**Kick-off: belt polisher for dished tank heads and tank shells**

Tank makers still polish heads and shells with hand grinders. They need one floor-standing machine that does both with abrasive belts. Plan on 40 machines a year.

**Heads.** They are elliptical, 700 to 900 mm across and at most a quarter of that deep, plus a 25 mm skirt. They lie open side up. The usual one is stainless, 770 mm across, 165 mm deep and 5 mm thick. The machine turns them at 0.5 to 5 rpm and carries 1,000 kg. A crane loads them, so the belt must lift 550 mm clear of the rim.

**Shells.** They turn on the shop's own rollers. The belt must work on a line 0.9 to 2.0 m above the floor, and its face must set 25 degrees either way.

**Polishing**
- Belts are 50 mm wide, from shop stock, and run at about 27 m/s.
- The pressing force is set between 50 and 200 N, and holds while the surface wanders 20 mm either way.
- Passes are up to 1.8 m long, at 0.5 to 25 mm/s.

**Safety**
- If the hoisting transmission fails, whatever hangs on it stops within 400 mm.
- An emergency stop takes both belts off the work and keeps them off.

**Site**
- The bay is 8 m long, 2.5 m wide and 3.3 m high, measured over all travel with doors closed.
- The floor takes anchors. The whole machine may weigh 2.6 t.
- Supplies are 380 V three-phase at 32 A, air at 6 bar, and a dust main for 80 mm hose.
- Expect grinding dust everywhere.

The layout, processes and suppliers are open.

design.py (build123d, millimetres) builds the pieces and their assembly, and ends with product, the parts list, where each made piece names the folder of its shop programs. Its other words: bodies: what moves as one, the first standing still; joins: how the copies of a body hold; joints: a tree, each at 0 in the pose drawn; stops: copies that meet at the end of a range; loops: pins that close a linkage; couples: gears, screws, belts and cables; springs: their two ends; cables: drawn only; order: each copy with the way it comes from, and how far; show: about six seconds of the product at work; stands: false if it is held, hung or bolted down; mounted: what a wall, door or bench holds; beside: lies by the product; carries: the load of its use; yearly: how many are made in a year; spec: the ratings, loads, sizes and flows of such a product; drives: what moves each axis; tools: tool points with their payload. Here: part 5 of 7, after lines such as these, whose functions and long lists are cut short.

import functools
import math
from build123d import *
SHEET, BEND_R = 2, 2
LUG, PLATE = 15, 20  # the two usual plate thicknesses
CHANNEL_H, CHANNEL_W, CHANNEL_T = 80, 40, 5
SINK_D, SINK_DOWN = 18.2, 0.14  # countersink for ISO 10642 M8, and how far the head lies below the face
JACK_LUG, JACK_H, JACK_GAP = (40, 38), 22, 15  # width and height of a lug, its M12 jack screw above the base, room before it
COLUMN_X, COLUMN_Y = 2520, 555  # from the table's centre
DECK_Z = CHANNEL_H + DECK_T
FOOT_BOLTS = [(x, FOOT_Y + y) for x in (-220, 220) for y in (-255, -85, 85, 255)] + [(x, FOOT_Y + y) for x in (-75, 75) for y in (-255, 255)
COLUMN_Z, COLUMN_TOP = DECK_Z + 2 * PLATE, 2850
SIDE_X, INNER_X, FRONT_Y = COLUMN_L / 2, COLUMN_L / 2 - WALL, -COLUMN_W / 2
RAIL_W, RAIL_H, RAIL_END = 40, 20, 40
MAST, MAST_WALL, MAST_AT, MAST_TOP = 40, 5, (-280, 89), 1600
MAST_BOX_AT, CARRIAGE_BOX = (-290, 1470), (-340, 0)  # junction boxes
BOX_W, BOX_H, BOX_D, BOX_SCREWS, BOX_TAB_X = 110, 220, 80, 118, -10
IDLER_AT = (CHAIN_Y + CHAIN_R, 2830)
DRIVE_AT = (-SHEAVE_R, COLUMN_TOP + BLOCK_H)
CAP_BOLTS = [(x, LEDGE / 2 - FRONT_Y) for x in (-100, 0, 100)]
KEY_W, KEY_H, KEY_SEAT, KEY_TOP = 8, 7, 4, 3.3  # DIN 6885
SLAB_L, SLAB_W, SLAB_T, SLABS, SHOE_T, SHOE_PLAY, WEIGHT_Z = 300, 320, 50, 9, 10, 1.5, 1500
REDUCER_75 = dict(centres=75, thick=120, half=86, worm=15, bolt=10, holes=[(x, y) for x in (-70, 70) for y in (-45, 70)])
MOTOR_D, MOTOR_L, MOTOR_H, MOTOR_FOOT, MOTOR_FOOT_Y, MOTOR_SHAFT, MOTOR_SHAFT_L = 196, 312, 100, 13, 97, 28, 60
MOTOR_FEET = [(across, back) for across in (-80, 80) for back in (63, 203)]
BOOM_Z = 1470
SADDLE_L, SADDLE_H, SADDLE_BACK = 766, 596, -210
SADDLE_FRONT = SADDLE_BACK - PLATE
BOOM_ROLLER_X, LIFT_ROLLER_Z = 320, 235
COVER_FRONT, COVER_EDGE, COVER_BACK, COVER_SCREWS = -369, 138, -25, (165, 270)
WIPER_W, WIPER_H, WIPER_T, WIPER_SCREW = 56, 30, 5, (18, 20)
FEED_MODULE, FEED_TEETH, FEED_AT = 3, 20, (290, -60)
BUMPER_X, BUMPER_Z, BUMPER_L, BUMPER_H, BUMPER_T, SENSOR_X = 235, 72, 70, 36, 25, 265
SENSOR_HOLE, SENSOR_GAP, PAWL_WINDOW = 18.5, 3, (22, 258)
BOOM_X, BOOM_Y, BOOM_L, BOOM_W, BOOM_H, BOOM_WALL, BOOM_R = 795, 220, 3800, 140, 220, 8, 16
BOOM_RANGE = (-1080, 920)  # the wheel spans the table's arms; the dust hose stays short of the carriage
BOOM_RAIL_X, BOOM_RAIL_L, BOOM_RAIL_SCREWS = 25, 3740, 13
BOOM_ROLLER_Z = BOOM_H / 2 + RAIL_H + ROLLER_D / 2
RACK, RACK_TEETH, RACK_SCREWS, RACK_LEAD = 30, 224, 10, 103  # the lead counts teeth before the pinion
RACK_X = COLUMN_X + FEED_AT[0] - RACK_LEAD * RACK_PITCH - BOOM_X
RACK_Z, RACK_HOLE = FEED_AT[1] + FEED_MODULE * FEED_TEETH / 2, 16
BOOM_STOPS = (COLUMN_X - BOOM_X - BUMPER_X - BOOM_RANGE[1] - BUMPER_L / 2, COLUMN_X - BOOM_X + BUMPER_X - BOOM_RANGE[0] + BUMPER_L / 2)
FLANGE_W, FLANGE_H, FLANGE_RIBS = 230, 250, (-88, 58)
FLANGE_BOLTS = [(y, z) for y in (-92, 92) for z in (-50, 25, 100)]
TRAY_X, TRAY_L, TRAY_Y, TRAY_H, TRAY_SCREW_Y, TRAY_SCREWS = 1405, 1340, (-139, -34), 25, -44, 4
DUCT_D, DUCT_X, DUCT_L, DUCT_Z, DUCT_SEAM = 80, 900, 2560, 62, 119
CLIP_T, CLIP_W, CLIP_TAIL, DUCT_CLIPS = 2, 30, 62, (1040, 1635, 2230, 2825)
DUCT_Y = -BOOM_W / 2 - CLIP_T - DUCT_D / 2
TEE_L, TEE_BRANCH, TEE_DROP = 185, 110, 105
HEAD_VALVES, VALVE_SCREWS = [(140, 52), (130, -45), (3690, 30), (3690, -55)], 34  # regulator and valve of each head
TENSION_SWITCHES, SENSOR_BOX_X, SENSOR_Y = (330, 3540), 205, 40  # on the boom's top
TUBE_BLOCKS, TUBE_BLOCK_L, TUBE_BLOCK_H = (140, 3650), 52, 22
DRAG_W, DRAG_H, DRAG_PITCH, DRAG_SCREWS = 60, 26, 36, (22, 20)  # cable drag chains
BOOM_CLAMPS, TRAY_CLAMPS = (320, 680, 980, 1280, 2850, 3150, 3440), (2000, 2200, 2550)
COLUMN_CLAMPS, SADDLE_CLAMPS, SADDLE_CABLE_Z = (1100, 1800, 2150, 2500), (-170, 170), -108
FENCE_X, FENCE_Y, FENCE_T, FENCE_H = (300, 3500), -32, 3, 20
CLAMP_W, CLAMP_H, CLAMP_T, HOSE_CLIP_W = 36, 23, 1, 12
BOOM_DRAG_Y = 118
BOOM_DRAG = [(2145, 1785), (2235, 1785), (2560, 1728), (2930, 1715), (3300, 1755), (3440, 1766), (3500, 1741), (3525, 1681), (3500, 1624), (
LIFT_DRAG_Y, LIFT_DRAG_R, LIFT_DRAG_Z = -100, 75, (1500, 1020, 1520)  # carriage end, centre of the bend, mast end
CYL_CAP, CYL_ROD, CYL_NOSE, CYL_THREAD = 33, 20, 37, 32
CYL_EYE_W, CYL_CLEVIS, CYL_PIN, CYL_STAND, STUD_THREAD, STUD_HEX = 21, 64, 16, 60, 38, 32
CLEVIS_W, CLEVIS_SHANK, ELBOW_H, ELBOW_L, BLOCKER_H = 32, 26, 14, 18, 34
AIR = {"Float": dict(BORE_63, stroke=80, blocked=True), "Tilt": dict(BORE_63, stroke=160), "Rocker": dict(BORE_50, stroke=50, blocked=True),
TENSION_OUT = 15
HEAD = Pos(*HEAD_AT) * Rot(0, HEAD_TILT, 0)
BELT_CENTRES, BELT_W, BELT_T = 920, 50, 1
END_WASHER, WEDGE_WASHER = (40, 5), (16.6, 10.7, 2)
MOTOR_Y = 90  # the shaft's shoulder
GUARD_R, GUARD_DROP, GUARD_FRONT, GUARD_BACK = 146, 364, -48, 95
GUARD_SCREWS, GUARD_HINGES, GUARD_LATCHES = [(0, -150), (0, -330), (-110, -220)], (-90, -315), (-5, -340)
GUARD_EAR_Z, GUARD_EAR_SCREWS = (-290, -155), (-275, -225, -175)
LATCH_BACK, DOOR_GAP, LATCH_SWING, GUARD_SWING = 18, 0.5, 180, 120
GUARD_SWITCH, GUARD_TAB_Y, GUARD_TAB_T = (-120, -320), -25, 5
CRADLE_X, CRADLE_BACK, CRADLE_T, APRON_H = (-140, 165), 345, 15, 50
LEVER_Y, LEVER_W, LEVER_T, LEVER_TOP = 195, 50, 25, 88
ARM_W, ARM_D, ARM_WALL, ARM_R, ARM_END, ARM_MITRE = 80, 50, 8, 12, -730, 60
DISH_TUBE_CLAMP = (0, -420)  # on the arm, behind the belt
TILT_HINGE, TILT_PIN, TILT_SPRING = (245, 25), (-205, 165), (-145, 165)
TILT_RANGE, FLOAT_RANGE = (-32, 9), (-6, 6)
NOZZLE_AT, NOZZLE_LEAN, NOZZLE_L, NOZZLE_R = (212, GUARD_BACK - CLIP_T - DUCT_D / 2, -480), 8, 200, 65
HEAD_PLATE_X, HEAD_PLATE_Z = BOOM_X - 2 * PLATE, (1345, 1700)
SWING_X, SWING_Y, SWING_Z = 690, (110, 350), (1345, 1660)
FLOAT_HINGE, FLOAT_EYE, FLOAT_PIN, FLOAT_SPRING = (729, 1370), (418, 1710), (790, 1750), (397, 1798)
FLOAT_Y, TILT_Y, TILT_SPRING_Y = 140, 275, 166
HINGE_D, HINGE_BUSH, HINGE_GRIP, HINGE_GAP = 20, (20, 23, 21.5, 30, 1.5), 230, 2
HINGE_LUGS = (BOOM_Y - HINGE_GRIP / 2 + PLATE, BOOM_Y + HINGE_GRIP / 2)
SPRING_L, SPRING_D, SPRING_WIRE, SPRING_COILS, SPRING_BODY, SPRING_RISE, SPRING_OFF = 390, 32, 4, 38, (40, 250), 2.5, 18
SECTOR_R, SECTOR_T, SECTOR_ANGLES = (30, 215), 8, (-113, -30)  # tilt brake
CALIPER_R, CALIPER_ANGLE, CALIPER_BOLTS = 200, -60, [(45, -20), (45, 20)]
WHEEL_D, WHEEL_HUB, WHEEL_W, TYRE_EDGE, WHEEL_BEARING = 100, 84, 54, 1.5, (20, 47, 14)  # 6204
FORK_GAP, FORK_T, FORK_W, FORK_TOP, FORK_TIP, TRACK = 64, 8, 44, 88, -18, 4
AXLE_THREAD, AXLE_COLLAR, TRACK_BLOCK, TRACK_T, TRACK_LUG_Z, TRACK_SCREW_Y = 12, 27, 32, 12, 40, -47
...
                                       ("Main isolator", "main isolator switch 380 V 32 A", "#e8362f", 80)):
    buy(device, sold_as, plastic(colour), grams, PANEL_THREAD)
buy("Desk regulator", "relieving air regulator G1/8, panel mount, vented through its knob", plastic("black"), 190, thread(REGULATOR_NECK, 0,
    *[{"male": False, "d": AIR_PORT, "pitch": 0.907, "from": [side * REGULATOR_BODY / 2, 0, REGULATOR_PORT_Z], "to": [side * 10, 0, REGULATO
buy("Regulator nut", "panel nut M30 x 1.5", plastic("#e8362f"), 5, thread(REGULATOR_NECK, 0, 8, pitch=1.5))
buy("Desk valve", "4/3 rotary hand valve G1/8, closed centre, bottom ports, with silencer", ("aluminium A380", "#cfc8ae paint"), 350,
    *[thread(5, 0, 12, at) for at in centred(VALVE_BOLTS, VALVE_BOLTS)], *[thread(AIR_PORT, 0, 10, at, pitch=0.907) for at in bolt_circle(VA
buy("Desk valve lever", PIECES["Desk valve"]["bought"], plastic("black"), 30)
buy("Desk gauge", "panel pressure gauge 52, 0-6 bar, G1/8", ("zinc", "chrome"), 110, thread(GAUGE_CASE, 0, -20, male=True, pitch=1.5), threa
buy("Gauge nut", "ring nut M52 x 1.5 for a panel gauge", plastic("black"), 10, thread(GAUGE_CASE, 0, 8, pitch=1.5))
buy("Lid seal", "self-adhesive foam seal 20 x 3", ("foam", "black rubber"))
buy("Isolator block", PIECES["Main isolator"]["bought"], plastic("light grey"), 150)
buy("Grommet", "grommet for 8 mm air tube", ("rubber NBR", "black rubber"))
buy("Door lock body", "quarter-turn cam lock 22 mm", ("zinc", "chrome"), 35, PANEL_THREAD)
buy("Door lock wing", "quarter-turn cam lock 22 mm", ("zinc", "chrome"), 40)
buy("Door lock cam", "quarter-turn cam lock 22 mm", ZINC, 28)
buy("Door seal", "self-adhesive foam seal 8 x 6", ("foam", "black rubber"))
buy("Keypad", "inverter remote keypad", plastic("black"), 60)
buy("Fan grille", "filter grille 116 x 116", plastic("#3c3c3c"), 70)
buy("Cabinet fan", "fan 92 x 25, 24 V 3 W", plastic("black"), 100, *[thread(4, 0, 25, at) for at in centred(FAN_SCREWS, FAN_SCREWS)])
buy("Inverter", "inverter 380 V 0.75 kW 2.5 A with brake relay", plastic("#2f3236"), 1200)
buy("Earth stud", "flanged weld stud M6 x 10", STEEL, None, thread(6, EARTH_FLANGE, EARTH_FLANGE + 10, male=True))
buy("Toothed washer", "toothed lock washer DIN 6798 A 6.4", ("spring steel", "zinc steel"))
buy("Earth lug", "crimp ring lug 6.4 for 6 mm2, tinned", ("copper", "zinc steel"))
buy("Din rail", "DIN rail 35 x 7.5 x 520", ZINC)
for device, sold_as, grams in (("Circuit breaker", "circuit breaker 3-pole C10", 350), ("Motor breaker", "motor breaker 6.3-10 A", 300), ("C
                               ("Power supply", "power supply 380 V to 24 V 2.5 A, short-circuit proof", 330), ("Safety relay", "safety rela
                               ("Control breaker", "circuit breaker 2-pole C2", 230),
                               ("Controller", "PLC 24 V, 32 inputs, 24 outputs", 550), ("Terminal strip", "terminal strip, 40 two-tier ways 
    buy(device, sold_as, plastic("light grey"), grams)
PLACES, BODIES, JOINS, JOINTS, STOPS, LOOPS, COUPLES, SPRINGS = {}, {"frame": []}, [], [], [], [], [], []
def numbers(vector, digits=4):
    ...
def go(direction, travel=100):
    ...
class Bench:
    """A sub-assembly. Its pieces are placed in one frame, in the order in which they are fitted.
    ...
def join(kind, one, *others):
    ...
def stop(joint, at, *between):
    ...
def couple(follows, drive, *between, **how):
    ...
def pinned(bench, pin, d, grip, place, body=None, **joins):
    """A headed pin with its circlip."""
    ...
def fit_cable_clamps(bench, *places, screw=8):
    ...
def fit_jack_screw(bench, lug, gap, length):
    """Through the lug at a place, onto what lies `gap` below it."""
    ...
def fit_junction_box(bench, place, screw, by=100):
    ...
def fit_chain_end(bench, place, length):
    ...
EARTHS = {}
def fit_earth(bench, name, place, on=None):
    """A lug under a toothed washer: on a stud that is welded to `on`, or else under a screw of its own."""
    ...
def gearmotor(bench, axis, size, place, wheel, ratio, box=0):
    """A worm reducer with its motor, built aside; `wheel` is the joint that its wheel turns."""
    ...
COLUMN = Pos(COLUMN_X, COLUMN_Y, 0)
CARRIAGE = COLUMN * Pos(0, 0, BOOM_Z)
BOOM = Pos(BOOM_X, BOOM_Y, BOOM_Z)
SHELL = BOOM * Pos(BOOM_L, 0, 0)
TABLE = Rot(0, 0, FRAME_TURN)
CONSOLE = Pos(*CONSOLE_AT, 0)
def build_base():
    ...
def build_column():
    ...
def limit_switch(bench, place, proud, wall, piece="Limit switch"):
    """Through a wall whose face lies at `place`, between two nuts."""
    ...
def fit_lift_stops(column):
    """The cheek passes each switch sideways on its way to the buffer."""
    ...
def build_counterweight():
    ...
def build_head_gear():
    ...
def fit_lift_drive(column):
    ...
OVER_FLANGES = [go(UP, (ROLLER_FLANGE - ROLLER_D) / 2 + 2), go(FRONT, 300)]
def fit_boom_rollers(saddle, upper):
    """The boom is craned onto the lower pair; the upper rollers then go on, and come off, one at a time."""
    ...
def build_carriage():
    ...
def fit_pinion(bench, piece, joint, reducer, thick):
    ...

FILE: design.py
def build_boom():
    boom = Bench("boom", "boom", BOOM)
    side_y, top = BOOM_W / 2, BOOM_H / 2
    beam = boom.put("Boom")
    flange = boom.put("Boom flange", yz(-PLATE), by=-100, weld=beam)
    boom.put("Flange rib", *[Pos(0, side_y, z) for z in FLANGE_RIBS], by=go(BACK), weld=[beam, flange])
    boom.put("Flange rib", *[facing((0, -side_y, z + FORK_T), DOWN, RIGHT) for z in FLANGE_RIBS], by=go(FRONT), weld=[beam, flange])
    boom.put("Swivel flange", yz(BOOM_L), weld=beam)
    boom.put("Cable fence", Pos(0, FENCE_Y, top), weld=beam)
    boom.put("Swivel lug", Pos(BOOM_L, 0, top), Pos(BOOM_L, 0, -top - LUG), by=go(BACK, 150), weld=beam)
    fit_earth(boom, "boom", Pos(*BOOM_EARTH, top), beam)
    for side in (-1, 1):
        boom.put("Boom rail", facing((BOOM_RAIL_X, 0, side * top), (0, 0, side), RIGHT))
        boom.screws(SUNK_SCREW(8, 30), [(x, 0, side * (top + RAIL_H - SINK_DOWN)) for x in BOOM_RAIL_HOLES], (0, 0, side))
    rack = boom.put("Rack", facing((RACK_X, side_y + RACK / 2, RACK_Z), DOWN, RIGHT), by=go(BACK))
    boom.screws(SUNK_SCREW(8, 40), [(x, side_y + RACK - SINK_DOWN, z) for x, z in RACK_HOLES], BACK)
    stops = boom.put("Boom stop", *[facing((x, side_y, BUMPER_Z), BACK, RIGHT) for x in BOOM_STOPS])
    boom.screws(SUNK_SCREW(8, 40), [(x, side_y + BUMPER_T - SINK_DOWN, z) for x, z in BOOM_STOP_HOLES], BACK)
    boom.joint("feed", "carriage", (COLUMN_X - BOOM_X, 0, 0), RIGHT, BOOM_RANGE, "slide", "boom")
    couple("feed pinion", "feed", "Feed pinion-1", rack, ratio=math.degrees(2 / FEED_MODULE / FEED_TEETH))
    stop("feed", BOOM_RANGE[1], stops[0], "Saddle bumper-1")
    stop("feed", BOOM_RANGE[0], stops[1], "Saddle bumper-2")
    return boom


def fit_tray(boom):
    top = BOOM_H / 2
    boom.put("Chain tray", Pos(0, 0, top), by=go(FRONT, 150))
    boom.screws(BUTTON_SCREW(6, 12), [(x, y, top + SHEET) for x, y in TRAY_HOLES], UP)
    fit_chain_end(boom, Pos(*DRAG_END, top + SHEET), 12)
    boom.screws(NUT(5), [(x, y, top) for x, y in DRAG_END_HOLES], DOWN)
    fit_cable_clamps(boom, *[Pos(x, CLAMP_Y, top) for x in BOOM_CLAMPS])
    fit_cable_clamps(boom, *[Pos(x, CLAMP_Y, top + SHEET) for x in TRAY_CLAMPS], screw=12)


def fit_covers(saddle):
    top = COVER_TOP
    upper = saddle.aside("upper cover")
    upper.put("Cable shelf", Pos(0, 0, top), weld=upper.put("Upper cover", Pos(0, 0, top) * Rot(0, 180, 0)))
    for side in (-1, 1):
        wiper = upper.on(frame=facing((side * SADDLE_L / 2, WIPER_Y, WIPER_Z), (-side, 0, 0), (0, -side, 0)))
        wiper.put("Rail wiper", by=30)
        wiper.screws(BUTTON_SCREW(5, 12), [(k * WIPER_SCREW[0], WIPER_SCREW[1], -SHEET) for k in (-1, 1)], DOWN)
        wiper.screws(NUT(5), [(k * WIPER_SCREW[0], WIPER_SCREW[1], WIPER_T) for k in (-1, 1)], UP)
    saddle.take(upper, [go(UP, 10), go(FRONT, 500)])
    saddle.put("Lower cover", Pos(0, 0, -top), by=go(FRONT, 300))
    saddle.screws(BUTTON_SCREW(6, 12), [(side * BOOM_ROLLER_X, COVER_FRONT, -BOOM_ROLLER_Z) for side in (-1, 1)], FRONT)
    for side in (-1, 1):
        saddle.screws(BUTTON_SCREW(6, 12), [(side * (SADDLE_L / 2 + SHEET), SADDLE_BACK - PLATE / 2, up * z) for z in COVER_SCREWS for up in (-1, 1)], (side, 0, 0))
    x, y, z = BOOM_DRAG[0][0] - COLUMN_X, BOOM_DRAG_Y - COLUMN_Y, BOOM_DRAG[0][1] - BOOM_Z
    saddle.put("Boom drag chain", xz(y, x, z), by=[go(UP, 40), go(FRONT, 200)])
    holes = [(x - DRAG_SCREWS[0], y + side * DRAG_SCREWS[1]) for side in (-1, 1)]
    saddle.screws(BUTTON_SCREW(5, 12), [(*hole, top + SHEET + 3) for hole in holes], UP)
    saddle.screws(NUT(5), [(*hole, top) for hole in holes], DOWN)
    x, z = MAST_AT[0], LIFT_DRAG_Z[0] - BOOM_Z
    saddle.put("Lift drag chain", facing((x, LIFT_DRAG_Y, z), RIGHT, DOWN), by=[go(DOWN, 70), go(LEFT, 200)])
    saddle.screws(BUTTON_SCREW(5, 12), [(x + side * DRAG_SCREWS[1], LIFT_DRAG_Y - DRAG_H / 2 + 3, z + DRAG_SCREWS[0]) for side in (-1, 1)], BACK, [go(BACK, 40), go(UP, 45), go(LEFT, 300)])


def fit_boom_services(boom):
    duct, place = boom.aside("duct"), yz(DUCT_X, DUCT_Y, DUCT_Z)
    pipe = duct.put("Spiral duct", place)
    tee = duct.put("Duct tee", place, by=-100, press=pipe)  # a push fit on a lip seal
    duct.put("Hose clip", place * Pos(0, 0, 2 - TEE_L), place * facing((0, 2 - TEE_DROP, -TEE_BRANCH), BACK, RIGHT), by=-30, clamp=tee)
    duct.put("Hose clip", place * Pos(0, 0, DUCT_L - HOSE_CLIP_W - 2), by=30, clamp=pipe)
    duct.put("Duct clip", *[facing((x, DUCT_Y, DUCT_Z), LEFT, UP) for x in DUCT_CLIPS], by=go(UP, 200), together=True, clamp=pipe)
    boom.take(duct, go(FRONT))
    boom.screws(HEX_BOLT(8, 12), [(x, -BOOM_W / 2 - CLIP_T, DUCT_Z - CLIP_TAIL) for x in DUCT_CLIPS], FRONT)
    for piece, at in zip(2 * ("Tension regulator", "Tension valve"), HEAD_VALVES):
        boom.put(piece, xz(-BOOM_W / 2, *at))
    boom.screws(BUTTON_SCREW(5, 12), [(x, -BOOM_W / 2 - 3, z) for x, z in VALVE_HOLES], FRONT)
    boom.put("Tube block", *[Pos(x, TRAY_SCREW_Y, BOOM_H / 2) for x in TUBE_BLOCKS], together=True)
    boom.put("Pressure switch", *[Pos(x, SENSOR_Y, BOOM_H / 2) for x in TENSION_SWITCHES], together=True)
    boom.put("Sensor box", Pos(SENSOR_BOX_X, SENSOR_Y, BOOM_H / 2))
    boom.screws(BUTTON_SCREW(5, 12), [(x, y, BOOM_H / 2 + 3) for x, y in TUBE_BLOCK_HOLES + SENSOR_HOLES], UP)


def fit_swivel_jack(machine):
    """With the four bolts slack, this screw carries the shell head's 110 N m and winds it round with 4 N m; it locks itself."""
    jack, (x, y), seat = machine.on("swivel screw", SHELL), SWIVEL_SCREW, BOOM_H / 2 + LUG + 0.1
    runner = jack.put("Swivel nut", Pos(0, y, 0), by=go(BACK), body="swivel nut")
    screw = jack.put("Swivel screw", Pos(x, y, SWIVEL_ROD_L / 2), by=SWIVEL_ROD_L)
    for side in (-1, 1):
        for z in (seat, seat + HEX[16][2]):
            jack.screws(NUT(16), [(x, y, side * z)], (0, 0, side), 40)
    jack.joint("swivel nut", "boom", (x, y, 0), UP, kind="slide")
    jack.joint("swivel screw", "boom", (x, y, 0), UP)
    couple("swivel screw", "swivel nut", screw, runner, ratio=-360 / PITCH[16])
    LOOPS.append({"between": ["swivel nut", "swivel"], "type": "slot", "at": jack.point(-10, SWIVEL_SLOT_R, 0), "axis": list(RIGHT), "along": list(BACK)})


CYLINDERS = {}


def fit_cylinder(bench, job, eye, pin, stud, ports, on, to, swing, away=None):
    """A cylinder whose rear eye turns on a stud of body `on`, and whose clevis is pinned to body `to`."""
    eye, pin, barrel, rod = Vector(eye), Vector(pin), f"{job} barrel".lower(), f"{job} rod".lower()
    along, closed = (pin - eye).normalized(), sum(AIR[job][length] for length in ("eye", "body", "stroke"))
    out = (pin - eye).length - closed - CYL_NOSE - CYL_CLEVIS
    seat = facing(eye - go(stud, CYL_STAND), stud)
    bench.put("Cylinder stud", seat, by=40, body=on)
    bench.put(LOCK_NUT(16), seat * facing((0, 0, -LUG), DOWN), by=20, body=on)
    cylinder = CYLINDERS[job] = bench.aside(f"{job} cylinder".lower(), barrel, facing(eye + along * closed, along, Vector(ports).cross(along)))
    fixed = [cylinder.copy(f"{job} cylinder {part}", Location()) for part in ("barrel", "front", "rear", "switch") if f"{job} cylinder {part}" in PIECES]
    piston = cylinder.copy(f"{job} cylinder rod", Pos(0, 0, out), rod)
    cylinder.step([*fixed, piston], None)
    fork = cylinder.put("Rod clevis", Pos(0, 0, out + CYL_NOSE + CYL_CLEVIS), body=rod)
    bench.take(cylinder, away or go(stud, 40), turn={"at": bench.point(*eye), "axis": numbers(cylinder.way(LEFT), 6), "angle": swing})
    bench.put("Shaft circlip 16", seat * Pos(0, 0, CYL_STAND + CYL_EYE_W / 2 + 0.15), by=20, body=on)
    bench.put("Clip pin", facing(pin + go(stud, CLEVIS_W / 2), -Vector(stud), -along), by=-CLEVIS_W - 10, body=rod, snap=fork)
    bench.joint(barrel, on, eye, stud)
    cylinder.joint(rod, barrel, (0, 0, 0), UP, kind="slide")
    LOOPS.append({"between": [rod, to], "at": bench.point(*pin), "axis": numbers(bench.way(stud), 6)})


def fit_spring(bench, face, start, end, first, second):
    """An extension spring hooked over two bolts, in front of the plane y = face."""
    spring = bench.aside(f"spring to {second}")
    ends = [Vector(x, face - SPRING_OFF, z) for x, z in (start, end)]
    along = (ends[1] - ends[0]).normalized()
    copy = spring.put("Balance spring", facing(ends[0], along, Vector(BACK).cross(along)), body=first)
    for (x, z), body in ((start, first), (end, second)):
        spring.put(HEX_BOLT(10, 35), xz(face - SPRING_OFF - SPRING_WIRE / 2 - 0.5, x, z), body=body)
        spring.put(NUT(10), xz(face, x, z), by=-40, body=body)
    bench.take(spring, go(FRONT, 17))
    SPRINGS.append({"copy": copy, "from": [first, bench.point(*ends[0])], "to": [second, bench.point(*ends[1])]})


def fit_tensioner(bench, head, place):
    """The small wheel in its fork, pushed by a cylinder; returns the tyre."""
    slide, wheel = f"{head} tension", f"{head} small wheel"
    unit, face, half = bench.on(frame=place), BRACKET_Z + PLATE, FORK_GAP / 2
    bracket = unit.aside(f"{head} tensioner")
    shelf = bracket.put("Tensioner shelf", Pos(0, 0, BRACKET_Z))
    back = bracket.put("Tensioner back", xz(GUARD_BACK), by=-100, weld=shelf)
    upper = bracket.put("Guide shelf", Pos(0, 0, BRACKET_Z + BRACKET_L), by=go(FRONT), weld=back)
    for z, seat in ((face, shelf), (face + BRACKET_L, upper)):
        bracket.put("Guide bush", *[Pos(x, y, z) for x, y in GUIDES], by=[go(UP, 20), go(FRONT, 150)], together=True, press=seat)
    bracket.put("Rod wiper", *[facing((x, y, BRACKET_Z), DOWN) for x, y in GUIDES], by=30, together=True, glue=shelf)
    unit.take(bracket, go(FRONT))
    unit.screws(HEX_BOLT(8, 20), [(x, GUARD_BACK - BRACKET_T, z) for x, z in BRACKET_SCREWS], FRONT)
    cylinder = CYLINDERS[head] = unit.aside(slide, frame=facing((0, 0, face), DOWN, RIGHT))
    fixed = [cylinder.copy(f"Tension cylinder {part}", Location()) for part in ("barrel", "front", "rear")]
    piston = cylinder.copy("Tension cylinder rod", Pos(0, 0, TENSION_OUT), slide)
    unit.step([*fixed, piston], [go(UP, 86), go(FRONT, 150)])
    unit.screws(CAP_SCREW(8, 35), [(x, y, BRACKET_Z) for x, y in CYL_HOLES], DOWN)
    unit.put("Rod nut", Pos(0, 0, FORK_TOP + PLATE), by=-40, body=slide)

    fork = unit.aside(f"{head} fork", slide)
    crown = fork.put("Fork crown", Pos(0, 0, FORK_TOP))
    leg = fork.put("Fork front leg", xz(-half), weld=crown)
    fork.put("Fork rear leg", xz(half + FORK_T), by=go(DOWN), weld=crown)
    fork.put("Tracking lug", Pos(0, 0, TRACK_LUG_Z), by=go(FRONT), weld=leg)
    fork.put("Guide rod", *[Pos(x, y, FORK_TOP) for x, y in GUIDES], together=True, press=crown)
    fork.screws(NUT(6), [(0, TRACK_SCREW_Y, TRACK_LUG_Z + TRACK_T)], UP, 80)
    fork.screws(HEX_BOLT(6, 50), [(0, TRACK_SCREW_Y, TRACK_BLOCK / 2 + 50)], UP)
    unit.take(fork, go(DOWN, 200))

    axle, width = unit.aside(wheel, slide, facing((0, 0, 0), BACK, RIGHT)), WHEEL_BEARING[2]
    hub = axle.put("Wheel hub", body=wheel)
    rubber = axle.put("Wheel tyre", body=wheel, overmould=hub)  # vulcanised on
    rings = [axle.unit({"Wheel bearing inner": None, "Wheel bearing outer": wheel}, Pos(0, 0, z)) for z in (-width, 0)]
    join("press", hub, *[outer for _, outer in rings])
    axle.put("Bore circlip 47", Pos(0, 0, width + 0.05), by=30, body=wheel)
    axle.put("Wheel axle", by=120, press=[inner for inner, _ in rings])
    axle.put("Axle sleeve", Pos(0, 0, -half), by=-60)
    unit.take(axle, go(DOWN))
    unit.put("Tracking block", xz(-half - FORK_T), by=40, body=slide)
    unit.put(LOCK_NUT(12), xz(-half - FORK_T - TRACK_T), facing((0, half + FORK_T, 0), BACK), by=30, body=slide)
    unit.joint(slide, bench.body, (0, 0, face), DOWN, (-TENSION_OUT, 0), "slide")  # the belt ends the travel; 10 mm more stroke takes up its stretch
    unit.joint(wheel, slide, (0, 0, 0), BACK)
    stop(slide, -TENSION_OUT, piston, fixed[2])
    return rubber


def fit_belt_motor(bench, place, rotor, floor):
    """Bolted from below through a plate of thickness `floor`."""
    motor = bench.on(frame=place)
    motor.unit({"Belt motor housing": None, "Belt motor cowl": None, "Belt motor sensor": None, "Belt motor rotor": rotor}, Location(), go(LEFT, 350))
    for across, behind in MOTOR_FEET:
        motor.screws(LOCK_NUT(10), [(MOTOR_H - MOTOR_FOOT, across, -behind)], LEFT, go((0, 0, 143 - behind), 0.5))
    motor.bolts_on_washers(HEX_BOLT(10, 45), 10, [(MOTOR_H + floor, across, -behind) for across, behind in MOTOR_FEET], RIGHT)
    motor.joint(rotor, bench.body, (0, 0, 0), UP)


def fit_end_screw(bench, place, body):
    bench.put("End washer", place, body=body)
    bench.put("Wedge washer", place * Pos(0, 0, END_WASHER[1]), body=body)
    bench.put(HEX_BOLT(10, 25), place * Pos(0, 0, END_WASHER[1] + WEDGE_WASHER[2]), body=body)


def fit_nozzle(bench, piece, place, clip, spigot, by):
    nozzle = bench.aside(piece.lower())
    bend = nozzle.put(piece, place)
    nozzle.put("Duct clip", clip, by=(clip * Pos(0, 100, 0)).position - clip.position, clamp=bend)
    nozzle.put("Hose clip", place * spigot * Pos(0, 0, 2), by=-30, clamp=bend)
    bench.take(nozzle, by)
    bench.put(HEX_BOLT(8, 12), clip * facing((-CLIP_TAIL, DUCT_D / 2, 0), FRONT), by=20)

def build_belt_unit():
    unit = Bench("belt unit", "belt unit", HEAD)
    floor = unit.put("Cradle plate", Pos(0, 0, CRADLE_Z))
    arm = unit.put("Belt arm", Pos(0, GUARD_BACK + ARM_D / 2, 0), by=-100, weld=floor)
    cheeks = unit.put("Cradle cheek", *[xz(y) for y in HINGE_LUGS], by=go(DOWN, 200), weld=floor)
    join("weld", arm, cheeks[0])
    unit.put("Tilt sector", xz(HINGE_LUGS[1] + SECTOR_T, *TILT_HINGE), by=-100, weld=cheeks[1])
    apron = unit.put("Cradle apron", yz(CRADLE_X[0] - CRADLE_T), by=-100, weld=floor)
    lever = unit.put("Tilt lever", yz(CRADLE_X[0] - CRADLE_T - LEVER_T), by=-100, weld=apron)
    yoke = unit.put("Lever yoke", Pos(0, 0, LEVER_TOP), weld=lever)
    unit.put("Tilt rod post", xz(TILT_Y + LUG / 2, *TILT_PIN), by=go(UP), weld=yoke)
    unit.put("Tilt spring post", xz(TILT_SPRING_Y + LUG, *TILT_SPRING), by=go(UP), weld=yoke)
    unit.put("Guard stay", xz(GUARD_BACK + PLATE), weld=arm)
    unit.put("Nozzle stay", xz(GUARD_BACK + LUG), weld=arm)
    fit_belt_motor(unit, facing((0, MOTOR_Y, 0), FRONT, DOWN), "dish spindle", CRADLE_T)

    guard, door = unit.aside("guard"), unit.aside("guard door", "guard door")
    back = guard.put("Guard back", xz(GUARD_BACK))
    band = guard.put("Guard band", xz(GUARD_BACK - SHEET), weld=back)
    guard.put("Guard ear", yz(-GUARD_R - SHEET), by=-100, weld=band)
    guard.put("Guard switch tab", xz(GUARD_TAB_Y), weld=band)
    leaf = door.put("Guard door", xz(GUARD_FRONT - DOOR_GAP))
    hinges = [Pos(GUARD_R + 5, GUARD_FRONT - DOOR_GAP / 2, z) for z in GUARD_HINGES]
    guard.put("Hinge pin half", *hinges, by=go(RIGHT), weld=band)
    door.put("Hinge door half", *[hinge * Rot(0, 0, 180) for hinge in hinges], by=go(RIGHT), weld=leaf)
    face = GUARD_TAB_Y - GUARD_TAB_T
    limit_switch(guard, xz(face, *GUARD_SWITCH), face - GUARD_FRONT - SENSOR_GAP, GUARD_TAB_T, "Guard switch")
    guard.put("Grommet", xz(GUARD_BACK, *GUARD_SWITCH), by=-20)
    unit.take(guard, go(FRONT))
    unit.screws(HEX_BOLT(8, 12), [(x, GUARD_BACK - SHEET, z) for x, z in GUARD_SCREWS], FRONT)
    unit.screws(BUTTON_SCREW(6, 12), [(-GUARD_R - SHEET, GUARD_BACK + PLATE / 2, z) for z in GUARD_EAR_SCREWS], LEFT)

    pulley = unit.put("Drive pulley", facing((0, 0, 0), BACK, DOWN), by=-200, body="dish spindle")
    fit_end_screw(unit, xz(MOTOR_Y - MOTOR_SHAFT_L - 1), "dish spindle")
    wheel = fit_tensioner(unit, "dish", Pos(0, 0, -BELT_CENTRES))
    fit_cable_clamps(unit, xz(GUARD_BACK, *DISH_TUBE_CLAMP))
    belt = unit.put("Dish belt", facing((0, 0, -BELT_CENTRES), BACK, UP), by=-120)
    couple("dish small wheel", "dish spindle", wheel, pulley, belt=belt)
    stop("dish tension", 0, wheel, belt)

    unit.take(door, [go(UP, 20), go(FRONT)])
    latches = {f"guard latch {k}": -LATCH_SWING for k in (1, 2)}
    for name, z in zip(latches, GUARD_LATCHES):
        foot, lever, _ = unit.unit({"Latch base": None, "Latch lever": name, "Latch grip": name}, Pos(-GUARD_R, GUARD_FRONT + LATCH_BACK, z), go(LEFT))
        join("weld", foot, band)
        unit.joint(name, "belt unit", (-GUARD_R - 9, GUARD_FRONT + LATCH_BACK, z), UP, (-LATCH_SWING, 0), holds_by=[lever, foot])
    unit.joint("guard door", "belt unit", hinges[0].position, UP, (0, GUARD_SWING), after=latches, holds_by=[lever, leaf], lifts_off=True)
    fit_nozzle(unit, "Dish nozzle", NOZZLE, NOZZLE * Pos(0, 0, -CLIP_W), xz(NOZZLE_R + 40, 0, NOZZLE_R), go(FRONT, 250))
    return unit


def fit_dish_head(machine):
    head = machine.aside("dish head", "boom")
    back = head.put("Head plate", yz(HEAD_PLATE_X, BOOM_Y, BOOM_Z))
    head.put("Head lug", *[xz(y) for y in HINGE_LUGS], by=go(LEFT), weld=back)
    head.put("Float rod post", xz(FLOAT_Y + LUG / 2), by=go(UP), weld=back)
    head.put("Float spring post", xz(FLOAT_Y + CYL_STAND + LUG), by=go(UP), weld=back)

    swing, hinges = head.aside("swing plate", "swing plate"), (FLOAT_HINGE, on_head(TILT_HINGE))
    web = swing.put("Swing plate", yz(SWING_X))
    for side in (-1, 1):
        y = BOOM_Y + side * (HINGE_GRIP / 2 - PLATE - HINGE_GAP)
        rib = swing.put("Swing rib", xz(y + PLATE * (side < 0)), by=go(DOWN), weld=web)
        swing.put("Hinge bush", *[facing((x, y, z), (0, side, 0)) for x, z in hinges], press=rib)
    swing.put("Swing arm", xz(FLOAT_Y + CYL_STAND + LUG), by=go(UP), weld=web)
    swing.put("Tilt cylinder lug", xz(TILT_Y + CYL_STAND + LUG), by=go(LEFT), weld=web)
    swing.put("Tilt spring lug", xz(TILT_SPRING_Y + LUG), by=go(LEFT), weld=web)
    swing.put("Brake arm", xz(SWING_Y[1] + LUG), by=-100, weld=web)
    for group, (x, z), body, lug in zip((swing, build_belt_unit()), hinges, ("boom", "belt unit"), ("Head lug-1", "Cradle cheek-1")):
        head.take(group, go(LEFT, 300))
        pinned(head, "Hinge pin", HINGE_D, HINGE_GRIP, facing((x, BOOM_Y - HINGE_GRIP / 2, z), BACK), body, press=lug)
    brake = head.on("swing plate", CALIPER)  # it holds the tilt with 560 N m, against 390 of weight, grinding force and belt drag
    brake.put("Tilt brake", by=go(RIGHT))
    brake.screws(HEX_BOLT(10, 35), [(x, y, -LUG) for x, y in CALIPER_BOLTS], DOWN)
    head.joint("float", "boom", (hinges[0][0], BOOM_Y, hinges[0][1]), BACK, FLOAT_RANGE, moves="swing plate")
    head.joint("tilt", "swing plate", (hinges[1][0], BOOM_Y, hinges[1][1]), BACK, TILT_RANGE, moves="belt unit")
    fit_spring(head, FLOAT_Y + CYL_STAND, FLOAT_SPRING, FLOAT_SPRING_END, "swing plate", "boom")
    for job, y, eye, pin, to in (("Float", FLOAT_Y, FLOAT_EYE, FLOAT_PIN, "boom"), ("Tilt", TILT_Y, TILT_EYE, on_head(TILT_PIN), "belt unit")):
        fit_cylinder(head, job, (eye[0], y, eye[1]), (pin[0], y, pin[1]), FRONT, UP, "swing plate", to, 6, [go(FRONT, 50), go(UP, 20), go(LEFT, 600)] if job == "Tilt" else go(FRONT))
    fit_spring(head, TILT_SPRING_Y, TILT_SPRING_END, on_head(TILT_SPRING), "swing plate", "belt unit")
    machine.take(head, go(LEFT, 200))


def build_rocker():
    rocker, (x0, x1) = Bench("rocker", "rocker", SHELL), ROCKER_X
    floor = rocker.put("Rocker plate", Pos(0, 0, ROCKER_TOP - LUG))
    rocker.put("Rocker lug", *[facing((x, *ROCKER_HINGE), RIGHT, FRONT) for x in (x1 - HINGE_GRIP, x1 - PLATE)], by=go(DOWN), weld=floor)
    rocker.put("Rocker cheek", yz(x1 - LUG), by=go(FRONT), weld=floor)
    rocker.put("Rocker lever", yz(ROCKER_CYL_X - LUG / 2), by=go(UP), weld=floor)
    jack = xz(ROCKER_Y[0], MOTOR_JACK_X, ROCKER_TOP - LUG + JACK_H)
    rocker.put("Motor jack lug", jack, weld=floor)
    fit_belt_motor(rocker, facing((SHELL_SHOULDER, *SHELL_MOTOR), RIGHT, DOWN), "shell motor", LUG)
    fit_jack_screw(rocker, jack, SHELL_MOTOR[0] - MOTOR_FOOT_Y - ROCKER_Y[0], 90)
    rocker.put("Shell arm", yz(x1))
    rocker.screws(CAP_SCREW(8, 30), [(x1 + LUG, y, z) for y, z in SHELL_ARM_SCREWS + ROCKER_END_HOLES], RIGHT)
    idler = fit_tensioner(rocker, "shell", IDLER)
    fit_cable_clamps(rocker, IDLER * xz(GUARD_BACK, *SHELL_TUBE_CLAMP))

    axis, width = facing((0, *SHELL_WHEEL), RIGHT, DOWN), SPINDLE_BEARING[2]
    spindle = rocker.aside("shell spindle", "shell spindle", axis)
    housing = spindle.put("Spindle housing", body="rocker")
    rings = [spindle.unit({"Spindle bearing inner": None, "Spindle bearing outer": "rocker"}, Pos(0, 0, SPINDLE_SEAT))]
    spindle.put("Spindle spacer", Pos(0, 0, SPINDLE_SEAT + width))
    rings += [spindle.unit({"Spindle bearing inner": None, "Spindle bearing outer": "rocker"}, Pos(0, 0, SHELL_SHOULDER - width))]
    join("press", housing, *[outer for _, outer in rings])
    spindle.put("Bore circlip 62", Pos(0, 0, SHELL_SHOULDER + 0.05), by=30, body="rocker")
    spindle.put("Shell spindle", by=-150, press=[inner for inner, _ in rings])
    spindle.put("Key", *[facing((d / 2 - KEY_SEAT, 0, z), RIGHT, UP) for d, z, _ in SPINDLE_KEYS], together=True)
    wheel = spindle.aside("shell wheel", frame=Pos(0, 0, SHELL_BELT_X))
    rubber = wheel.put("Shell wheel tyre", overmould=wheel.put("Shell wheel hub"))
    spindle.take(wheel, -100)
    fit_end_screw(spindle, facing((0, 0, SHELL_BELT_X - WHEEL_W / 2), DOWN), None)
    spindle.joint("shell spindle", "rocker", (0, 0, SHELL_SHOULDER - width), UP)
    rocker.take(spindle, go(LEFT))
    rocker.screws(CAP_SCREW(8, 25), [(x1 + LUG, y, z) for y, z in HOUSING_HOLES], RIGHT)

    pulleys = []
    for at, body in ((SHELL_WHEEL, "shell spindle"), (SHELL_MOTOR, "shell motor")):
        pulleys.append(rocker.put("Vee pulley", facing((0, *at), RIGHT, DOWN), body=body))
        fit_end_screw(rocker, yz(SHELL_SHOULDER + MOTOR_SHAFT_L + 1, *at), body)
    along = (0, *polar(1, VEE_ANGLE))
    vee = rocker.copy("Vee belt", facing((VEE_X, *SHELL_WHEEL), RIGHT, along))
    rocker.step([vee], None, in_place="wound")
    couple("shell spindle", "shell motor", *pulleys, belt=vee)
    outside = x1 + LUG + VEE_GUARD[1]
    guard = rocker.aside("vee guard", frame=facing((outside, *SHELL_WHEEL), LEFT, along))
    lid = guard.put("Vee guard")
    guard.put("Vee guard band", Location((0, 0, SHEET), 90), Location((VEE_GUARD_L, 0, SHEET), -90), weld=lid)
    guard.put("Guard post", *[Pos(s, 0, SHEET) for s in VEE_POSTS], weld=lid)
    rocker.take(guard, go(RIGHT))
    rocker.screws(CAP_SCREW(8, 80), [(outside, y, z) for y, z in VEE_POST_HOLES], RIGHT)
    belt = rocker.put("Shell belt", IDLER * facing((0, 0, 0), BACK, UP), by=-300)
    couple("shell small wheel", "shell spindle", idler, rubber, belt=belt)
    stop("shell tension", 0, idler, belt)
    return rocker


def build_shell_head():
    head, z, end = Bench("shell head", "swivel", SHELL), SHELL_SHELF_Z, ROCKER_X[1]
    disc = head.put("Swivel disc", yz(LUG))
    head.put("Swivel pilot", yz(LUG), by=-100, weld=disc)
    shelf = head.put("Shell shelf", Pos(0, 0, z), by=go(RIGHT), weld=disc)
    ribs = head.put("Shelf rib", *[xz(y) for y in SHELF_RIBS], by=go(DOWN), weld=[disc, shelf])
    head.put("Shelf outrigger", yz(ROCKER_CYL_X - CYL_STAND - LUG), by=go(DOWN), weld=[shelf, ribs[0]])
    head.put("Shell nozzle stay", Pos(0, 0, z + LUG), weld=shelf)
    for side in (-1, 1):
        x = end - HINGE_GRIP / 2 + side * (HINGE_GRIP / 2 - PLATE - HINGE_GAP)
        lug = head.put("Shelf lug", yz(x - PLATE * (side > 0), *ROCKER_HINGE), by=go(UP), weld=shelf)
        head.put("Hinge bush", facing((x, *ROCKER_HINGE), (side, 0, 0)), by=40, press=lug)
    head.put("Swivel dowel", facing((2 * LUG, SWIVEL_SLOT_R, 0), LEFT), by=30, press=disc)
    head.take(build_rocker(), go(UP, 400))
    pinned(head, "Hinge pin", HINGE_D, HINGE_GRIP, facing((end, *ROCKER_HINGE), LEFT), "rocker", press="Rocker lug-2")
    head.joint("rocker", "swivel", (end - HINGE_GRIP / 2, *ROCKER_HINGE), RIGHT, ROCKER_RANGE)
    fit_cylinder(head, "Rocker", (ROCKER_CYL_X, *ROCKER_EYE), (ROCKER_CYL_X, *ROCKER_PIN), RIGHT, BACK, "swivel", "rocker", 10)
    x, y, low = SHELL_NOZZLE
    fit_nozzle(head, "Shell nozzle", facing((x, y - CLIP_W, low), FRONT, LEFT), xz(y, x, low), Pos(0, 0, -75), go(DOWN, 200))
    return head


def build_table():
    table, z, half = Bench("turntable", "frame", TABLE), CHANNEL_H / 2, CHANNEL_W / 2
    cross = table.put("Frame cross member", yz(-half, 0, z))
    halves = table.put("Frame half member", *[facing((side * (FRAME - CHANNEL_W) / 4, -half, z), BACK, RIGHT) for side in (1, -1)], by=go(UP), weld=cross)
    sides = [table.put("Frame channel", Rot(0, 0, 90 * k) * yz(FRAME / 2 - CHANNEL_W, 0, z), weld=member) for k, member in enumerate((halves[0], cross, halves[1], cross))]
    for k in range(4):
        join("weld", sides[k], sides[k - 1])
    fit_earth(table, "table", facing((TABLE_EARTH, CHANNEL_W - FRAME / 2, z), BACK, RIGHT), sides[3])
    table.put("Table drive plate", weld=[cross, halves[1]])
    pedestal = table.put("Pedestal", Pos(0, 0, CHANNEL_H), weld=[cross, *halves])
    table.put("Ring seat", Pos(0, 0, CHANNEL_H + PEDESTAL_H), weld=pedestal)
    x = FRAME / 2 - CHANNEL_W - TABLE_SWITCH_IN
    y = x * math.tan(math.radians(RING_ANGLE))  # under a rib of the disc, when the arms are parked clear of the dish head
    table.put("Table switch bracket", facing((x + TABLE_SWITCH_IN, y, TABLE_SWITCH_Z), DOWN, FRONT), by=-100, weld=sides[0])
    limit_switch(table, Pos(x, y, TABLE_SWITCH_Z), DISC_Z - PLATE - RIB_H - SENSOR_GAP - TABLE_SWITCH_Z, TABLE_SWITCH[3])
    thick = REDUCER_75["thick"]
    table.take(gearmotor(table, "Table", REDUCER_75, TABLE_DRIVE, "table pinion", 100, box=90), go(UP, 200))
    table.screws(CAP_SCREW(10, 130), [(x, y, LUG + thick) for x, y in TABLE_DRIVE_HOLES], UP)
    fit_pinion(table, "Table pinion", "table pinion", TABLE_DRIVE, thick)

    top = table.aside("table top", "table", Rot(0, 0, RING_ANGLE))
    rings = [table.copy("Slewing inner ring", Pos(0, 0, RING_Z)), top.copy("Slewing gear ring", Pos(0, 0, RING_Z))]
    table.step(rings, 100)
    table.screws(CAP_SCREW(12, 40), [(x, y, RING_Z + RING_H - 5 - RING_SINK) for x, y in bolt_circle(RING_INNER_BOLTS, RING_BOLTS)], UP)
    table.joint("table", "frame", (0, 0, RING_Z + RING_H / 2), UP)
    couple("table pinion", "table", "Table pinion-1", rings[1], ratio=RING_TEETH / TABLE_TEETH)
    disc = top.put("Table disc", Pos(0, 0, DISC_Z - PLATE))
    top.put("Disc hub", Pos(0, 0, DISC_Z - PLATE), weld=disc)
    top.put("Disc rim", Pos(0, 0, DISC_Z - RIM_H), weld=disc)
    spokes = [Rot(0, 0, 360 * k / ARMS) for k in range(ARMS)]
    top.put("Disc rib", *[spoke * xz(RIB_T / 2, 0, DISC_Z - PLATE) for spoke in spokes], by=go(DOWN), together=True, weld=disc)
    pads = []
    for k, spoke in enumerate(spokes, 1):
        arm, middle, end_z = top.aside(f"table arm {k}", frame=spoke), (sum(ARM_SPAN) / 2, 0, DISC_Z + z), DISC_Z + END_H / 2
        left = arm.put("Left arm channel", facing(middle, BACK, RIGHT))
        right = arm.put("Right arm channel", facing(middle, FRONT, RIGHT), weld=left)
        arm.put("Arm end", yz(ARM_SPAN[1], 0, end_z), weld=[left, right])
        arm.put("Arm end cap", yz(ARM_SPAN[1] + END_T, 0, end_z))
        arm.screws(BUTTON_SCREW(6, 16), [(ARM_SPAN[1] + 2 * END_T, side * END_SCREW, end_z + 5) for side in (-1, 1)], RIGHT)
        slide = arm.put("Stop slide", Pos(STOP_R, 0, ARM_TOP))
        post = arm.put("Stop post", xz(POST_T / 2, STOP_R, ARM_TOP + SLIDE_T), by=go(UP), weld=slide)
        for side, hand in ((-1, "right"), (1, "left")):
            jaw = arm.aside(f"{hand} jaw {k}", frame=facing((STOP_R, 0, ARM_TOP - CHANNEL_T - SLIDE_T), UP, (side, 0, 0)))
            jaw.put("Stop heel", Pos(0, HEEL_Y, SLIDE_T), weld=jaw.put("Stop strip"))
            arm.take(jaw, go((0, side, 0)))
        pads.append(arm.put("Stop pad", facing((STOP_R - 9, 0, ARM_TOP + SLIDE_T + STOP_SEAT - 9), (-1, 0, 1), (1, 0, 1)), glue=post))
        arm.screws(HEX_BOLT(8, 30), [(STOP_R + x, y, ARM_TOP + SLIDE_T) for x, y in SLIDE_HOLES], UP)
        top.take(arm)
        for side in (-1, 1):
            top.on(frame=spoke).screws(HEX_BOLT(10, 25), [(r, side * ARM_BOLT_Y, DISC_Z + CHANNEL_T) for r in ARM_BOLTS], UP, [go(UP, 27), go((0, side, 0))])
    table.take(top)
    top = table.on("table", Rot(0, 0, RING_ANGLE))
    top.screws(HEX_BOLT(12, 45), [(x, y, DISC_Z) for x, y in bolt_circle(RING_OUTER_BOLTS, RING_BOLTS)], UP)
    top.put("Dish", Pos(0, 0, DISH_Z), by=300, rests=pads)
    return table


def fit_devices(lid, piece, points):
    lid.put(piece, *[Pos(x, y, SHEET) for x, y in points], together=True)
    lid.screws("Panel nut", [(x, y, 0) for x, y in points], DOWN, 70)


def build_mounting_plate(console):
    board, face = console.aside("mounting plate"), BOARD_Y - BOARD_T
    board.put("Mounting plate", xz(BOARD_Y))
    board.put("Inverter", *[xz(face, x, INVERTER_Z) for x in INVERTERS], together=True)
    board.screws(BUTTON_SCREW(5, 8), [(x, face - 3, z) for x, z in INVERTER_HOLES], FRONT)
    rails = board.put("Din rail", *[xz(face, CONSOLE_W / 2, z) for z in DIN_ROWS], together=True)
    board.screws(BUTTON_SCREW(5, 8), [(x, face - 1, z) for x, z in DIN_SCREWS], FRONT)
    fit_earth(board, "plate", xz(face, *EARTH_SCREW))
    for devices, z, din in zip(DIN_ORDER, DIN_ROWS, rails):
        x = (CONSOLE_W - DIN_L) / 2 + 20
        for device in devices:
            board.put(device, xz(face, x + DIN_DEVICES[device][0] / 2, z), snap=din)
            x += DIN_DEVICES[device][0] + 4
    return board


def build_console():
    """Cabinet, desk and hood; the joints of the skin that aren't welded are closed with seam sealer before coating."""
    console = Bench("console", "frame", CONSOLE)
    floor = console.put("Console floor", Pos(0, 0, CASTOR_H))
    left = console.put("Console left side", yz(0), by=-100, weld=floor)
    back = console.put("Console back", xz(CONSOLE_D), by=-100, weld=[floor, left])
    desk_side = console.put("Desk left side", yz(0), by=-100, weld=[left, back])
    hood_side = console.put("Hood left side", yz(0), by=-100, weld=[desk_side, back])
    console.put("Mounting post", *[xz(CONSOLE_D - SHEET, x, z) for x, z in BOARD_SCREWS], together=True, weld=back)
    fit_earth(console, "console", xz(CONSOLE_D - SHEET, *SHELL_EARTH), back)
    hood = console.put("Console hood", by=go(RIGHT, 800), weld=hood_side)
    front = console.put("Console front", xz(SHEET), weld=[floor, left])
    desk = console.put("Console desk", by=go(RIGHT, 800), weld=[desk_side, hood])
    apron = console.put("Console apron", slope(*CONSOLE_SIDE[5:7]) * Pos(0, 0, -SHEET), by=go(RIGHT, 800), weld=desk_side)
    right = console.put("Console right side", yz(CONSOLE_W - SHEET), weld=[floor, back, front])
    desk_side = console.put("Desk right side", yz(CONSOLE_W - SHEET), weld=[right, back, desk, apron])
    console.put("Hood right side", yz(CONSOLE_W - SHEET), weld=[desk_side, back, hood])
    hinges = [Pos(DOOR_X[0] - 5, -5, z) for z in DOOR_HINGES]
    console.put("Hinge pin half", *hinges, by=go(FRONT), weld=front)
    console.put("Castor", *[Pos(x, y, CASTOR_H) for x, y in CASTORS], by=-30, together=True)
    for x, y in CASTORS:
        console.put(LOCK_NUT(8), Pos(x, y, CASTOR_H + FLOOR_T), by=[go(UP, 250), go(RIGHT, CONSOLE_W / 2 - x), go(FRONT, 600)])
    for face, skin in ((PANEL, hood), (DESK, desk)):
        for x, y in LID_SCREWS:
            console.on(frame=face).put("Clinch nut", facing((x, y, -SHEET), DOWN), by=[go(DOWN, 5), (CONSOLE_W / 2 - x, -sum(LID_S) / 2 - y, 0), go(UP, 300)], press=skin)
    for kind, holes in (("Conduit", CONDUIT_GLANDS), ("Tube", [TUBE_GLAND]), ("Cable", [CABLE_GLAND])):
        console.screws(f"{kind} gland", [(0, y, z) for y, z in holes], LEFT)
        console.screws(f"{kind} gland nut", [(SHEET, y, z) for y, z in holes], RIGHT, [go(RIGHT, 200), go(UP, 200), go(FRONT, 600)])
    console.take(build_mounting_plate(console), go(FRONT, 600))
    console.screws(BUTTON_SCREW(6, 12), [(x, BOARD_Y - BOARD_T, z) for x, z in BOARD_SCREWS], FRONT)

    console.put("Cabinet fan", yz(SHEET, *FAN_AT))
    console.put("Fan grille", facing((0, *FAN_AT), LEFT, FRONT))
    console.screws(BUTTON_SCREW(4, 20), [(-6, y, z) for y, z in FAN_HOLES], LEFT)
    console.put("Fan grille", yz(CONSOLE_W, *OUTLET_AT))  # the fan blows in through its filter and out through this one
    console.screws(BUTTON_SCREW(4, 20), [(CONSOLE_W + 6, y, z) for y, z in OUTLET_HOLES], RIGHT)
    console.screws(NUT(4), [(CONSOLE_W - SHEET, y, z) for y, z in OUTLET_HOLES], LEFT, [go(LEFT, 60), go(FRONT, 600)])
    for piece, x in zip(("Dump valve", *["Solenoid valve"] * 3, "Pressure switch"), AIR_BANK):
        console.put(piece, xz(CONSOLE_D - SHEET, x, AIR_BANK_Z), by=400)
    console.screws(BUTTON_SCREW(5, 12), [(x, CONSOLE_D, z) for x, z in AIR_BANK_HOLES], BACK)
    console.screws(NUT(5), [(x, CONSOLE_D - SHEET - 3, z) for x, z in AIR_BANK_HOLES], FRONT, 400)
    console.put("Air unit", facing((0, *AIR_UNIT_AT), LEFT, FRONT))
    console.screws(BUTTON_SCREW(5, 12), [(-3, y, z) for y, z in AIR_UNIT_HOLES], LEFT)
    console.screws(NUT(5), [(SHEET, y, z) for y, z in AIR_UNIT_HOLES], RIGHT, [go(RIGHT, 200), go(DOWN, 300), go(FRONT, 600)])
    x, z = MAINS_GLAND
    console.screws("Cable gland", [(x, CONSOLE_D, z)], BACK)
    console.screws("Cable gland nut", [(x, CONSOLE_D - SHEET, z)], FRONT, [go(FRONT, 250), go(UP, 200), go(FRONT, 600)])
    console.put("Grommet", yz(0, *AIR_GROMMET), by=-20)
    console.put("Main isolator", yz(CONSOLE_W, *ISOLATOR_AT))
    through_door = [go(LEFT, 300), go(FRONT, 130), go(DOWN, 300), go(FRONT, 600)]
    console.screws("Panel nut", [(CONSOLE_W - SHEET, *ISOLATOR_AT)], LEFT, through_door)
    console.put("Isolator block", yz(CONSOLE_W, *ISOLATOR_AT), by=through_door)

    door, lock = console.aside("console door", "console door"), xz(-DOOR_SEAL - SHEET, *DOOR_LOCK)
    leaf = door.put("Console door", xz(-DOOR_SEAL))
    door.put("Hinge door half", *hinges, by=go(LEFT), weld=leaf)
    fit_earth(door, "door", facing((DOOR_EARTH[0], -DOOR_SEAL, DOOR_EARTH[1]), BACK, DOWN), leaf)
    door.put("Door seal", xz(DOOR_FOAM - DOOR_SEAL), by=-100, glue=leaf)
    barrel, wing = door.unit({"Door lock body": None, "Door lock wing": "door lock"}, lock)
    door.put("Panel nut", lock * facing((0, 0, -SHEET), DOWN))
    console.take(door, [go(UP, 20), go(FRONT, 300)])
    cam = console.put("Door lock cam", lock, by=[go(BACK, 30), go(LEFT, 150), go(UP, 350), go(FRONT, 60), go(UP, 500)], body="door lock")
    console.joint("console door", "frame", hinges[0].position, DOWN, (0, DOOR_SWING), after={"door lock": 90}, holds_by=[cam, front], lifts_off=True)
    console.joint("door lock", "console door", lock.position, FRONT, holds_by=[wing, barrel])  # a quarter turn, between stops inside the bought lock

    upper, lower = (console.aside(name, frame=face * Pos(0, 0, LID_SEAL)) for name, face in (("instrument lid", PANEL), ("desk lid", DESK)))
    sheets = upper.put("Instrument lid"), lower.put("Desk lid")
    for lid, sheet in zip((upper, lower), sheets):
        lid.put("Lid seal", Pos(0, 0, -LID_FOAM), by=-20, glue=sheet)
    upper.put("Keypad", *[Pos(x, -KEYPAD_S, SHEET) for x in KEYPADS], together=True, snap=sheets[0])
    for lid, piece, points in ((upper, "White button", PANEL_BUTTONS[:1]), (upper, "Key switch", PANEL_BUTTONS[1:2]), (upper, "Green button", PANEL_BUTTONS[2:]),
                               (upper, "Power lamp", [(LAMP_X, -KEYPAD_S)]), (lower, "Emergency stop", DESK_SWITCHES[:1]), (lower, "Selector switch", DESK_SWITCHES[1:])):
        fit_devices(lid, piece, points)
    for x, y in DESK_VALVES:
        lower.unit({"Desk valve": None, "Desk valve lever": None}, Pos(x, y, SHEET))
    lower.screws(BUTTON_SCREW(5, 12), [(x, y, 0) for x, y in DESK_VALVE_SCREWS], DOWN)
    lower.put("Desk regulator", *[Pos(x, y, 0) for x, y in DESK_REGULATORS], by=-100, together=True)
    lower.screws("Regulator nut", [(x, y, SHEET) for x, y in DESK_REGULATORS], UP, 70)
    lower.put("Desk gauge", Pos(*GAUGE_AT, SHEET))
    lower.screws("Gauge nut", [(*GAUGE_AT, 0)], DOWN, 70)
    for lid, face in ((upper, PANEL), (lower, DESK)):
        console.take(lid, 100, place=face)
        console.put(BUTTON_SCREW(5, 12), *[face * Pos(x, y, LID_SEAL + SHEET) for x, y in LID_SCREWS], by=14, together=True)
    return console


def build_machine():
    machine = Bench("machine", "frame")
    column, saddle, boom = (machine.on(body, frame) for body, frame in (("frame", COLUMN), ("carriage", CARRIAGE), ("boom", BOOM)))
    machine.take(build_base())
    machine.take(build_column())
    column.bolts_on_washers(HEX_BOLT(20, 45), 20, [(x, y, COLUMN_Z) for x, y in FOOT_BOLTS], UP)
    fit_junction_box(column, facing((MAST_BOX_AT[0], MAST_AT[1] + MAST / 2, MAST_BOX_AT[1]), BACK, LEFT), 8)
    machine.take(build_carriage(), 1800)
    fit_lift_stops(column)
    machine.take(build_counterweight(), 1400)
    machine.take(build_head_gear(), 150)
    column.bolts_on_washers(HEX_BOLT(12, 40), 12, [(x, y, COLUMN_TOP) for x, y in CAP_BOLTS], UP)
    fit_lift_drive(column)
    column.put("Column hatch", xz(SHEET - FRONT_Y), by=-100)
    column.screws(BUTTON_SCREW(6, 12), [(x, SHEET - FRONT_Y, z) for x, z in HATCH_SCREWS], BACK)
    machine.take(build_boom(), OVER_FLANGES)
    fit_boom_rollers(saddle, upper=True)
    fit_tray(boom)
    fit_covers(saddle)
    machine.take(build_table(), 500)
    fit_dish_head(machine)
    for y, z in FLANGE_BOLTS:
        boom.put(HEX_BOLT(16, 40), yz(0, y, z), by=[go(RIGHT, 42), go(BACK, 8 * y)])
    machine.take(build_shell_head(), go(RIGHT))
    bolts = [boom.on("swivel").bolts_on_washers(HEX_BOLT(12, 30), 12, [(BOOM_L, y, z)], LEFT) for y, z in SWIVEL_BOLTS]
    boom.joint("swivel", "boom", (BOOM_L + LUG, 0, 0), RIGHT, (-SWIVEL, SWIVEL), holds_by=["Swivel disc-1", "Swivel flange-1"])
    for bolt, end in zip(bolts, (-SWIVEL, SWIVEL)):
        stop("swivel", end, bolt, "Swivel flange-1")
    fit_swivel_jack(machine)
    fit_boom_services(boom)
    machine.take(build_console(), go(FRONT, 500))
    return machine.steps


ORDER = build_machine()


# ---------------------------------------------------------------- hoses, ropes, cables and air lines

HOSE, SHEATH, RED_TUBE, BLUE_TUBE, EARTH = "#8f929e plastic", "black rubber", "#e8553a plastic", "#3f9be0 plastic", "#9ab52a plastic"


def along(body, frame, *points):
    """Points (x, y, z) or (x, y, z, direction) that a body carries."""
    bench = Bench(body, body, frame)
    return [(body, Vector(bench.point(*point[:3])), bench.way(point[3]) if len(point) > 3 else None) for point in points]


def cable(d, finish, *legs):
    """Where no direction is given, it follows the neighbouring points."""
    points, through = [point for leg in legs for point in leg], []
    for k, (body, at, way) in enumerate(points):
        chords = [(b[1] - a[1]).normalized() for a, b in zip(points[max(k - 1, 0):k + 1], points[max(k, 1):k + 2])]
        way = sum(chords, Vector()) if way is None else way
        through.append([body, numbers(at, 1), numbers(way.normalized(), 3)])
    return {"d": d, "finish": finish, "through": through}


def hoist_line(d, finish, x, radius, start, end):
    """From the carriage over both shafts to the counterweight: a steel rope 6 x 19, or the roller chain, drawn as a cord."""
    lean, y = angle_of(IDLER_AT, DRIVE_AT), IDLER_AT[0] - radius
    rise = (0, *polar(1, lean))
    return cable(d, finish, along("carriage", CARRIAGE, (x, y, start, UP)), along("frame", COLUMN, (x, y, IDLER_AT[1], UP)),
                 along("frame" if x else "idler shaft", COLUMN, (x, *polar(radius, 90 + lean, IDLER_AT), rise)),
                 along("frame" if x else "lift shaft", COLUMN, (x, *polar(radius, 90 + lean, DRIVE_AT), rise)),
                 along("frame", COLUMN, (x, DRIVE_AT[0] + radius, DRIVE_AT[1], DOWN)), along("counterweight", COLUMN, (x, 0, WEIGHT_Z + end, DOWN)))


def port(job, rear, body):
    """The last two points of an air line, at a cylinder's elbow."""
    size = AIR.get(job, AIR["Tension"])
    z, y = cylinder_ports(size)[rear] - ELBOW_L, size["side"] / 2 + ELBOW_H
    return along(body, CYLINDERS[job].frame, (0, y, z - 12, UP), (0, y, z, UP))

def pilot(job):
    """The end of the tube that holds a cylinder's check valve open."""
    y = AIR[job]["side"] / 2 + BLOCKER_H - 5
    return along(CYLINDERS[job].body, CYLINDERS[job].frame, (0, y, -60, UP), (0, y, -CYL_CAP / 2 - 9, UP))


def at_switch(job):
    x, y, z = cylinder_switch_at(AIR[job])
    return along(CYLINDERS[job].body, CYLINDERS[job].frame, (x + 6, y + 40, z - 12, FRONT), (x + 3, y + 2, z - 12, FRONT))


def strapped(lane, start, end):
    """A run through the straps on the boom's top; those on the tray lie one sheet higher."""
    y, z = BOOM_LANES[lane]
    stations = sorted((x + 13 for x in BOOM_CLAMPS + TRAY_CLAMPS if min(start, end) < x < max(start, end)), reverse=start > end)
    return along("boom", BOOM, *[(x, CLAMP_Y + y, BOOM_H / 2 + z + SHEET * (0 < x - TRAY_X < TRAY_L), (end - start, 0, 0)) for x in (start, *stations, end)])


def through_lift_chain(x):
    start, bend, end = LIFT_DRAG_Z
    x, back = MAST_AT[0] + x, LIFT_DRAG_Y + 2 * LIFT_DRAG_R
    return along("carriage", COLUMN, (x, back, end, DOWN), (x, back, bend, DOWN), (x, back - LIFT_DRAG_R, bend - LIFT_DRAG_R, FRONT), (x, LIFT_DRAG_Y, bend, UP),
                 (x, LIFT_DRAG_Y, start + 50, UP))


def through_boom_chain(y):
    """From the carriage's shelf to the tray."""
    y += BOOM_DRAG_Y
    (x0, z0), (x1, z1) = BOOM_DRAG[0], BOOM_DRAG[-1]
    return along("carriage", WORLD, (x0 - 30, y, z0, RIGHT), *[(x, y, z) for x, z in BOOM_DRAG[1:-2]], (BOOM_DRAG[-2][0], y, z1, LEFT), (x1, y, z1, LEFT))


WORLD = Location()
MAST_BOX = COLUMN * Pos(MAST_BOX_AT[0], MAST_AT[1] + (MAST + BOX_D) / 2, MAST_BOX_AT[1])
SADDLE_BOX = CARRIAGE * Pos(CARRIAGE_BOX[0], SADDLE_BACK + BOX_D / 2, CARRIAGE_BOX[1])
BOX_SIDE, BOX_END = BOX_W / 2 - 1, BOX_H / 2 - 1
BOOM_LANES = {"motor": (-9.5, 8.5), "air": (9.5, 8.5), "far air": (-0.5, 16.5), "sensors": (-12, 18.5), "far sensor": (12, 18.5)}  # across and up in a strap
TEE = BOOM * Pos(DUCT_X, DUCT_Y, DUCT_Z)
DECK_HOSE = DECK_Z + DUCT_D / 2 + 1


def gland_of(piece, k, body, at, reach=40):
    return along(body, PLACES[piece][k], (*at[:2], at[2] - reach, UP), (*at, UP))


def from_earth(name):
    """The first two points of a bonding lead, at its lug."""
    return along(*EARTHS[name], (-EARTH_LUG[0], 0, 3.2, LEFT), (-EARTH_LUG[0] - 20, 0, 7))


def across_saddle(start, z, out=12):
    """From the side of the saddle's box, round the left edge and through the straps on the face."""
    x, y, z = SADDLE_L / 2, SADDLE_FRONT - out, SADDLE_CABLE_Z + z
    return along("carriage", SADDLE_BOX, (-BOX_SIDE, 0, start, LEFT)) + along("carriage", CARRIAGE, (-x - 45, -206, (start + z) / 2, FRONT), (-x - 5, y, z, RIGHT), (x - 8, y, z, RIGHT))


def up_column(x):
    return along("frame", COLUMN, *[(x, 11 - FRONT_Y, z, UP) for z in (COLUMN_CLAMPS[1] - 40, COLUMN_CLAMPS[-1] + 40)])


def over_shelf(lane):
    return along("carriage", WORLD, (2240 + lane, 570, 1680), (2200 + lane, 570, 1785), (2150 + lane, 470, 1785), (2085 + lane, 230, 1785, FRONT))


def to_boom(lane):
    """From the top of the saddle's box, out behind the cover and through the boom's drag chain."""
    return along("carriage", SADDLE_BOX, (1.8 * lane + 5, 8, BOX_END, UP), (lane, 70, 185, BACK), (lane + 10, 180, 215)) + over_shelf(lane)[1:] + through_boom_chain(lane)
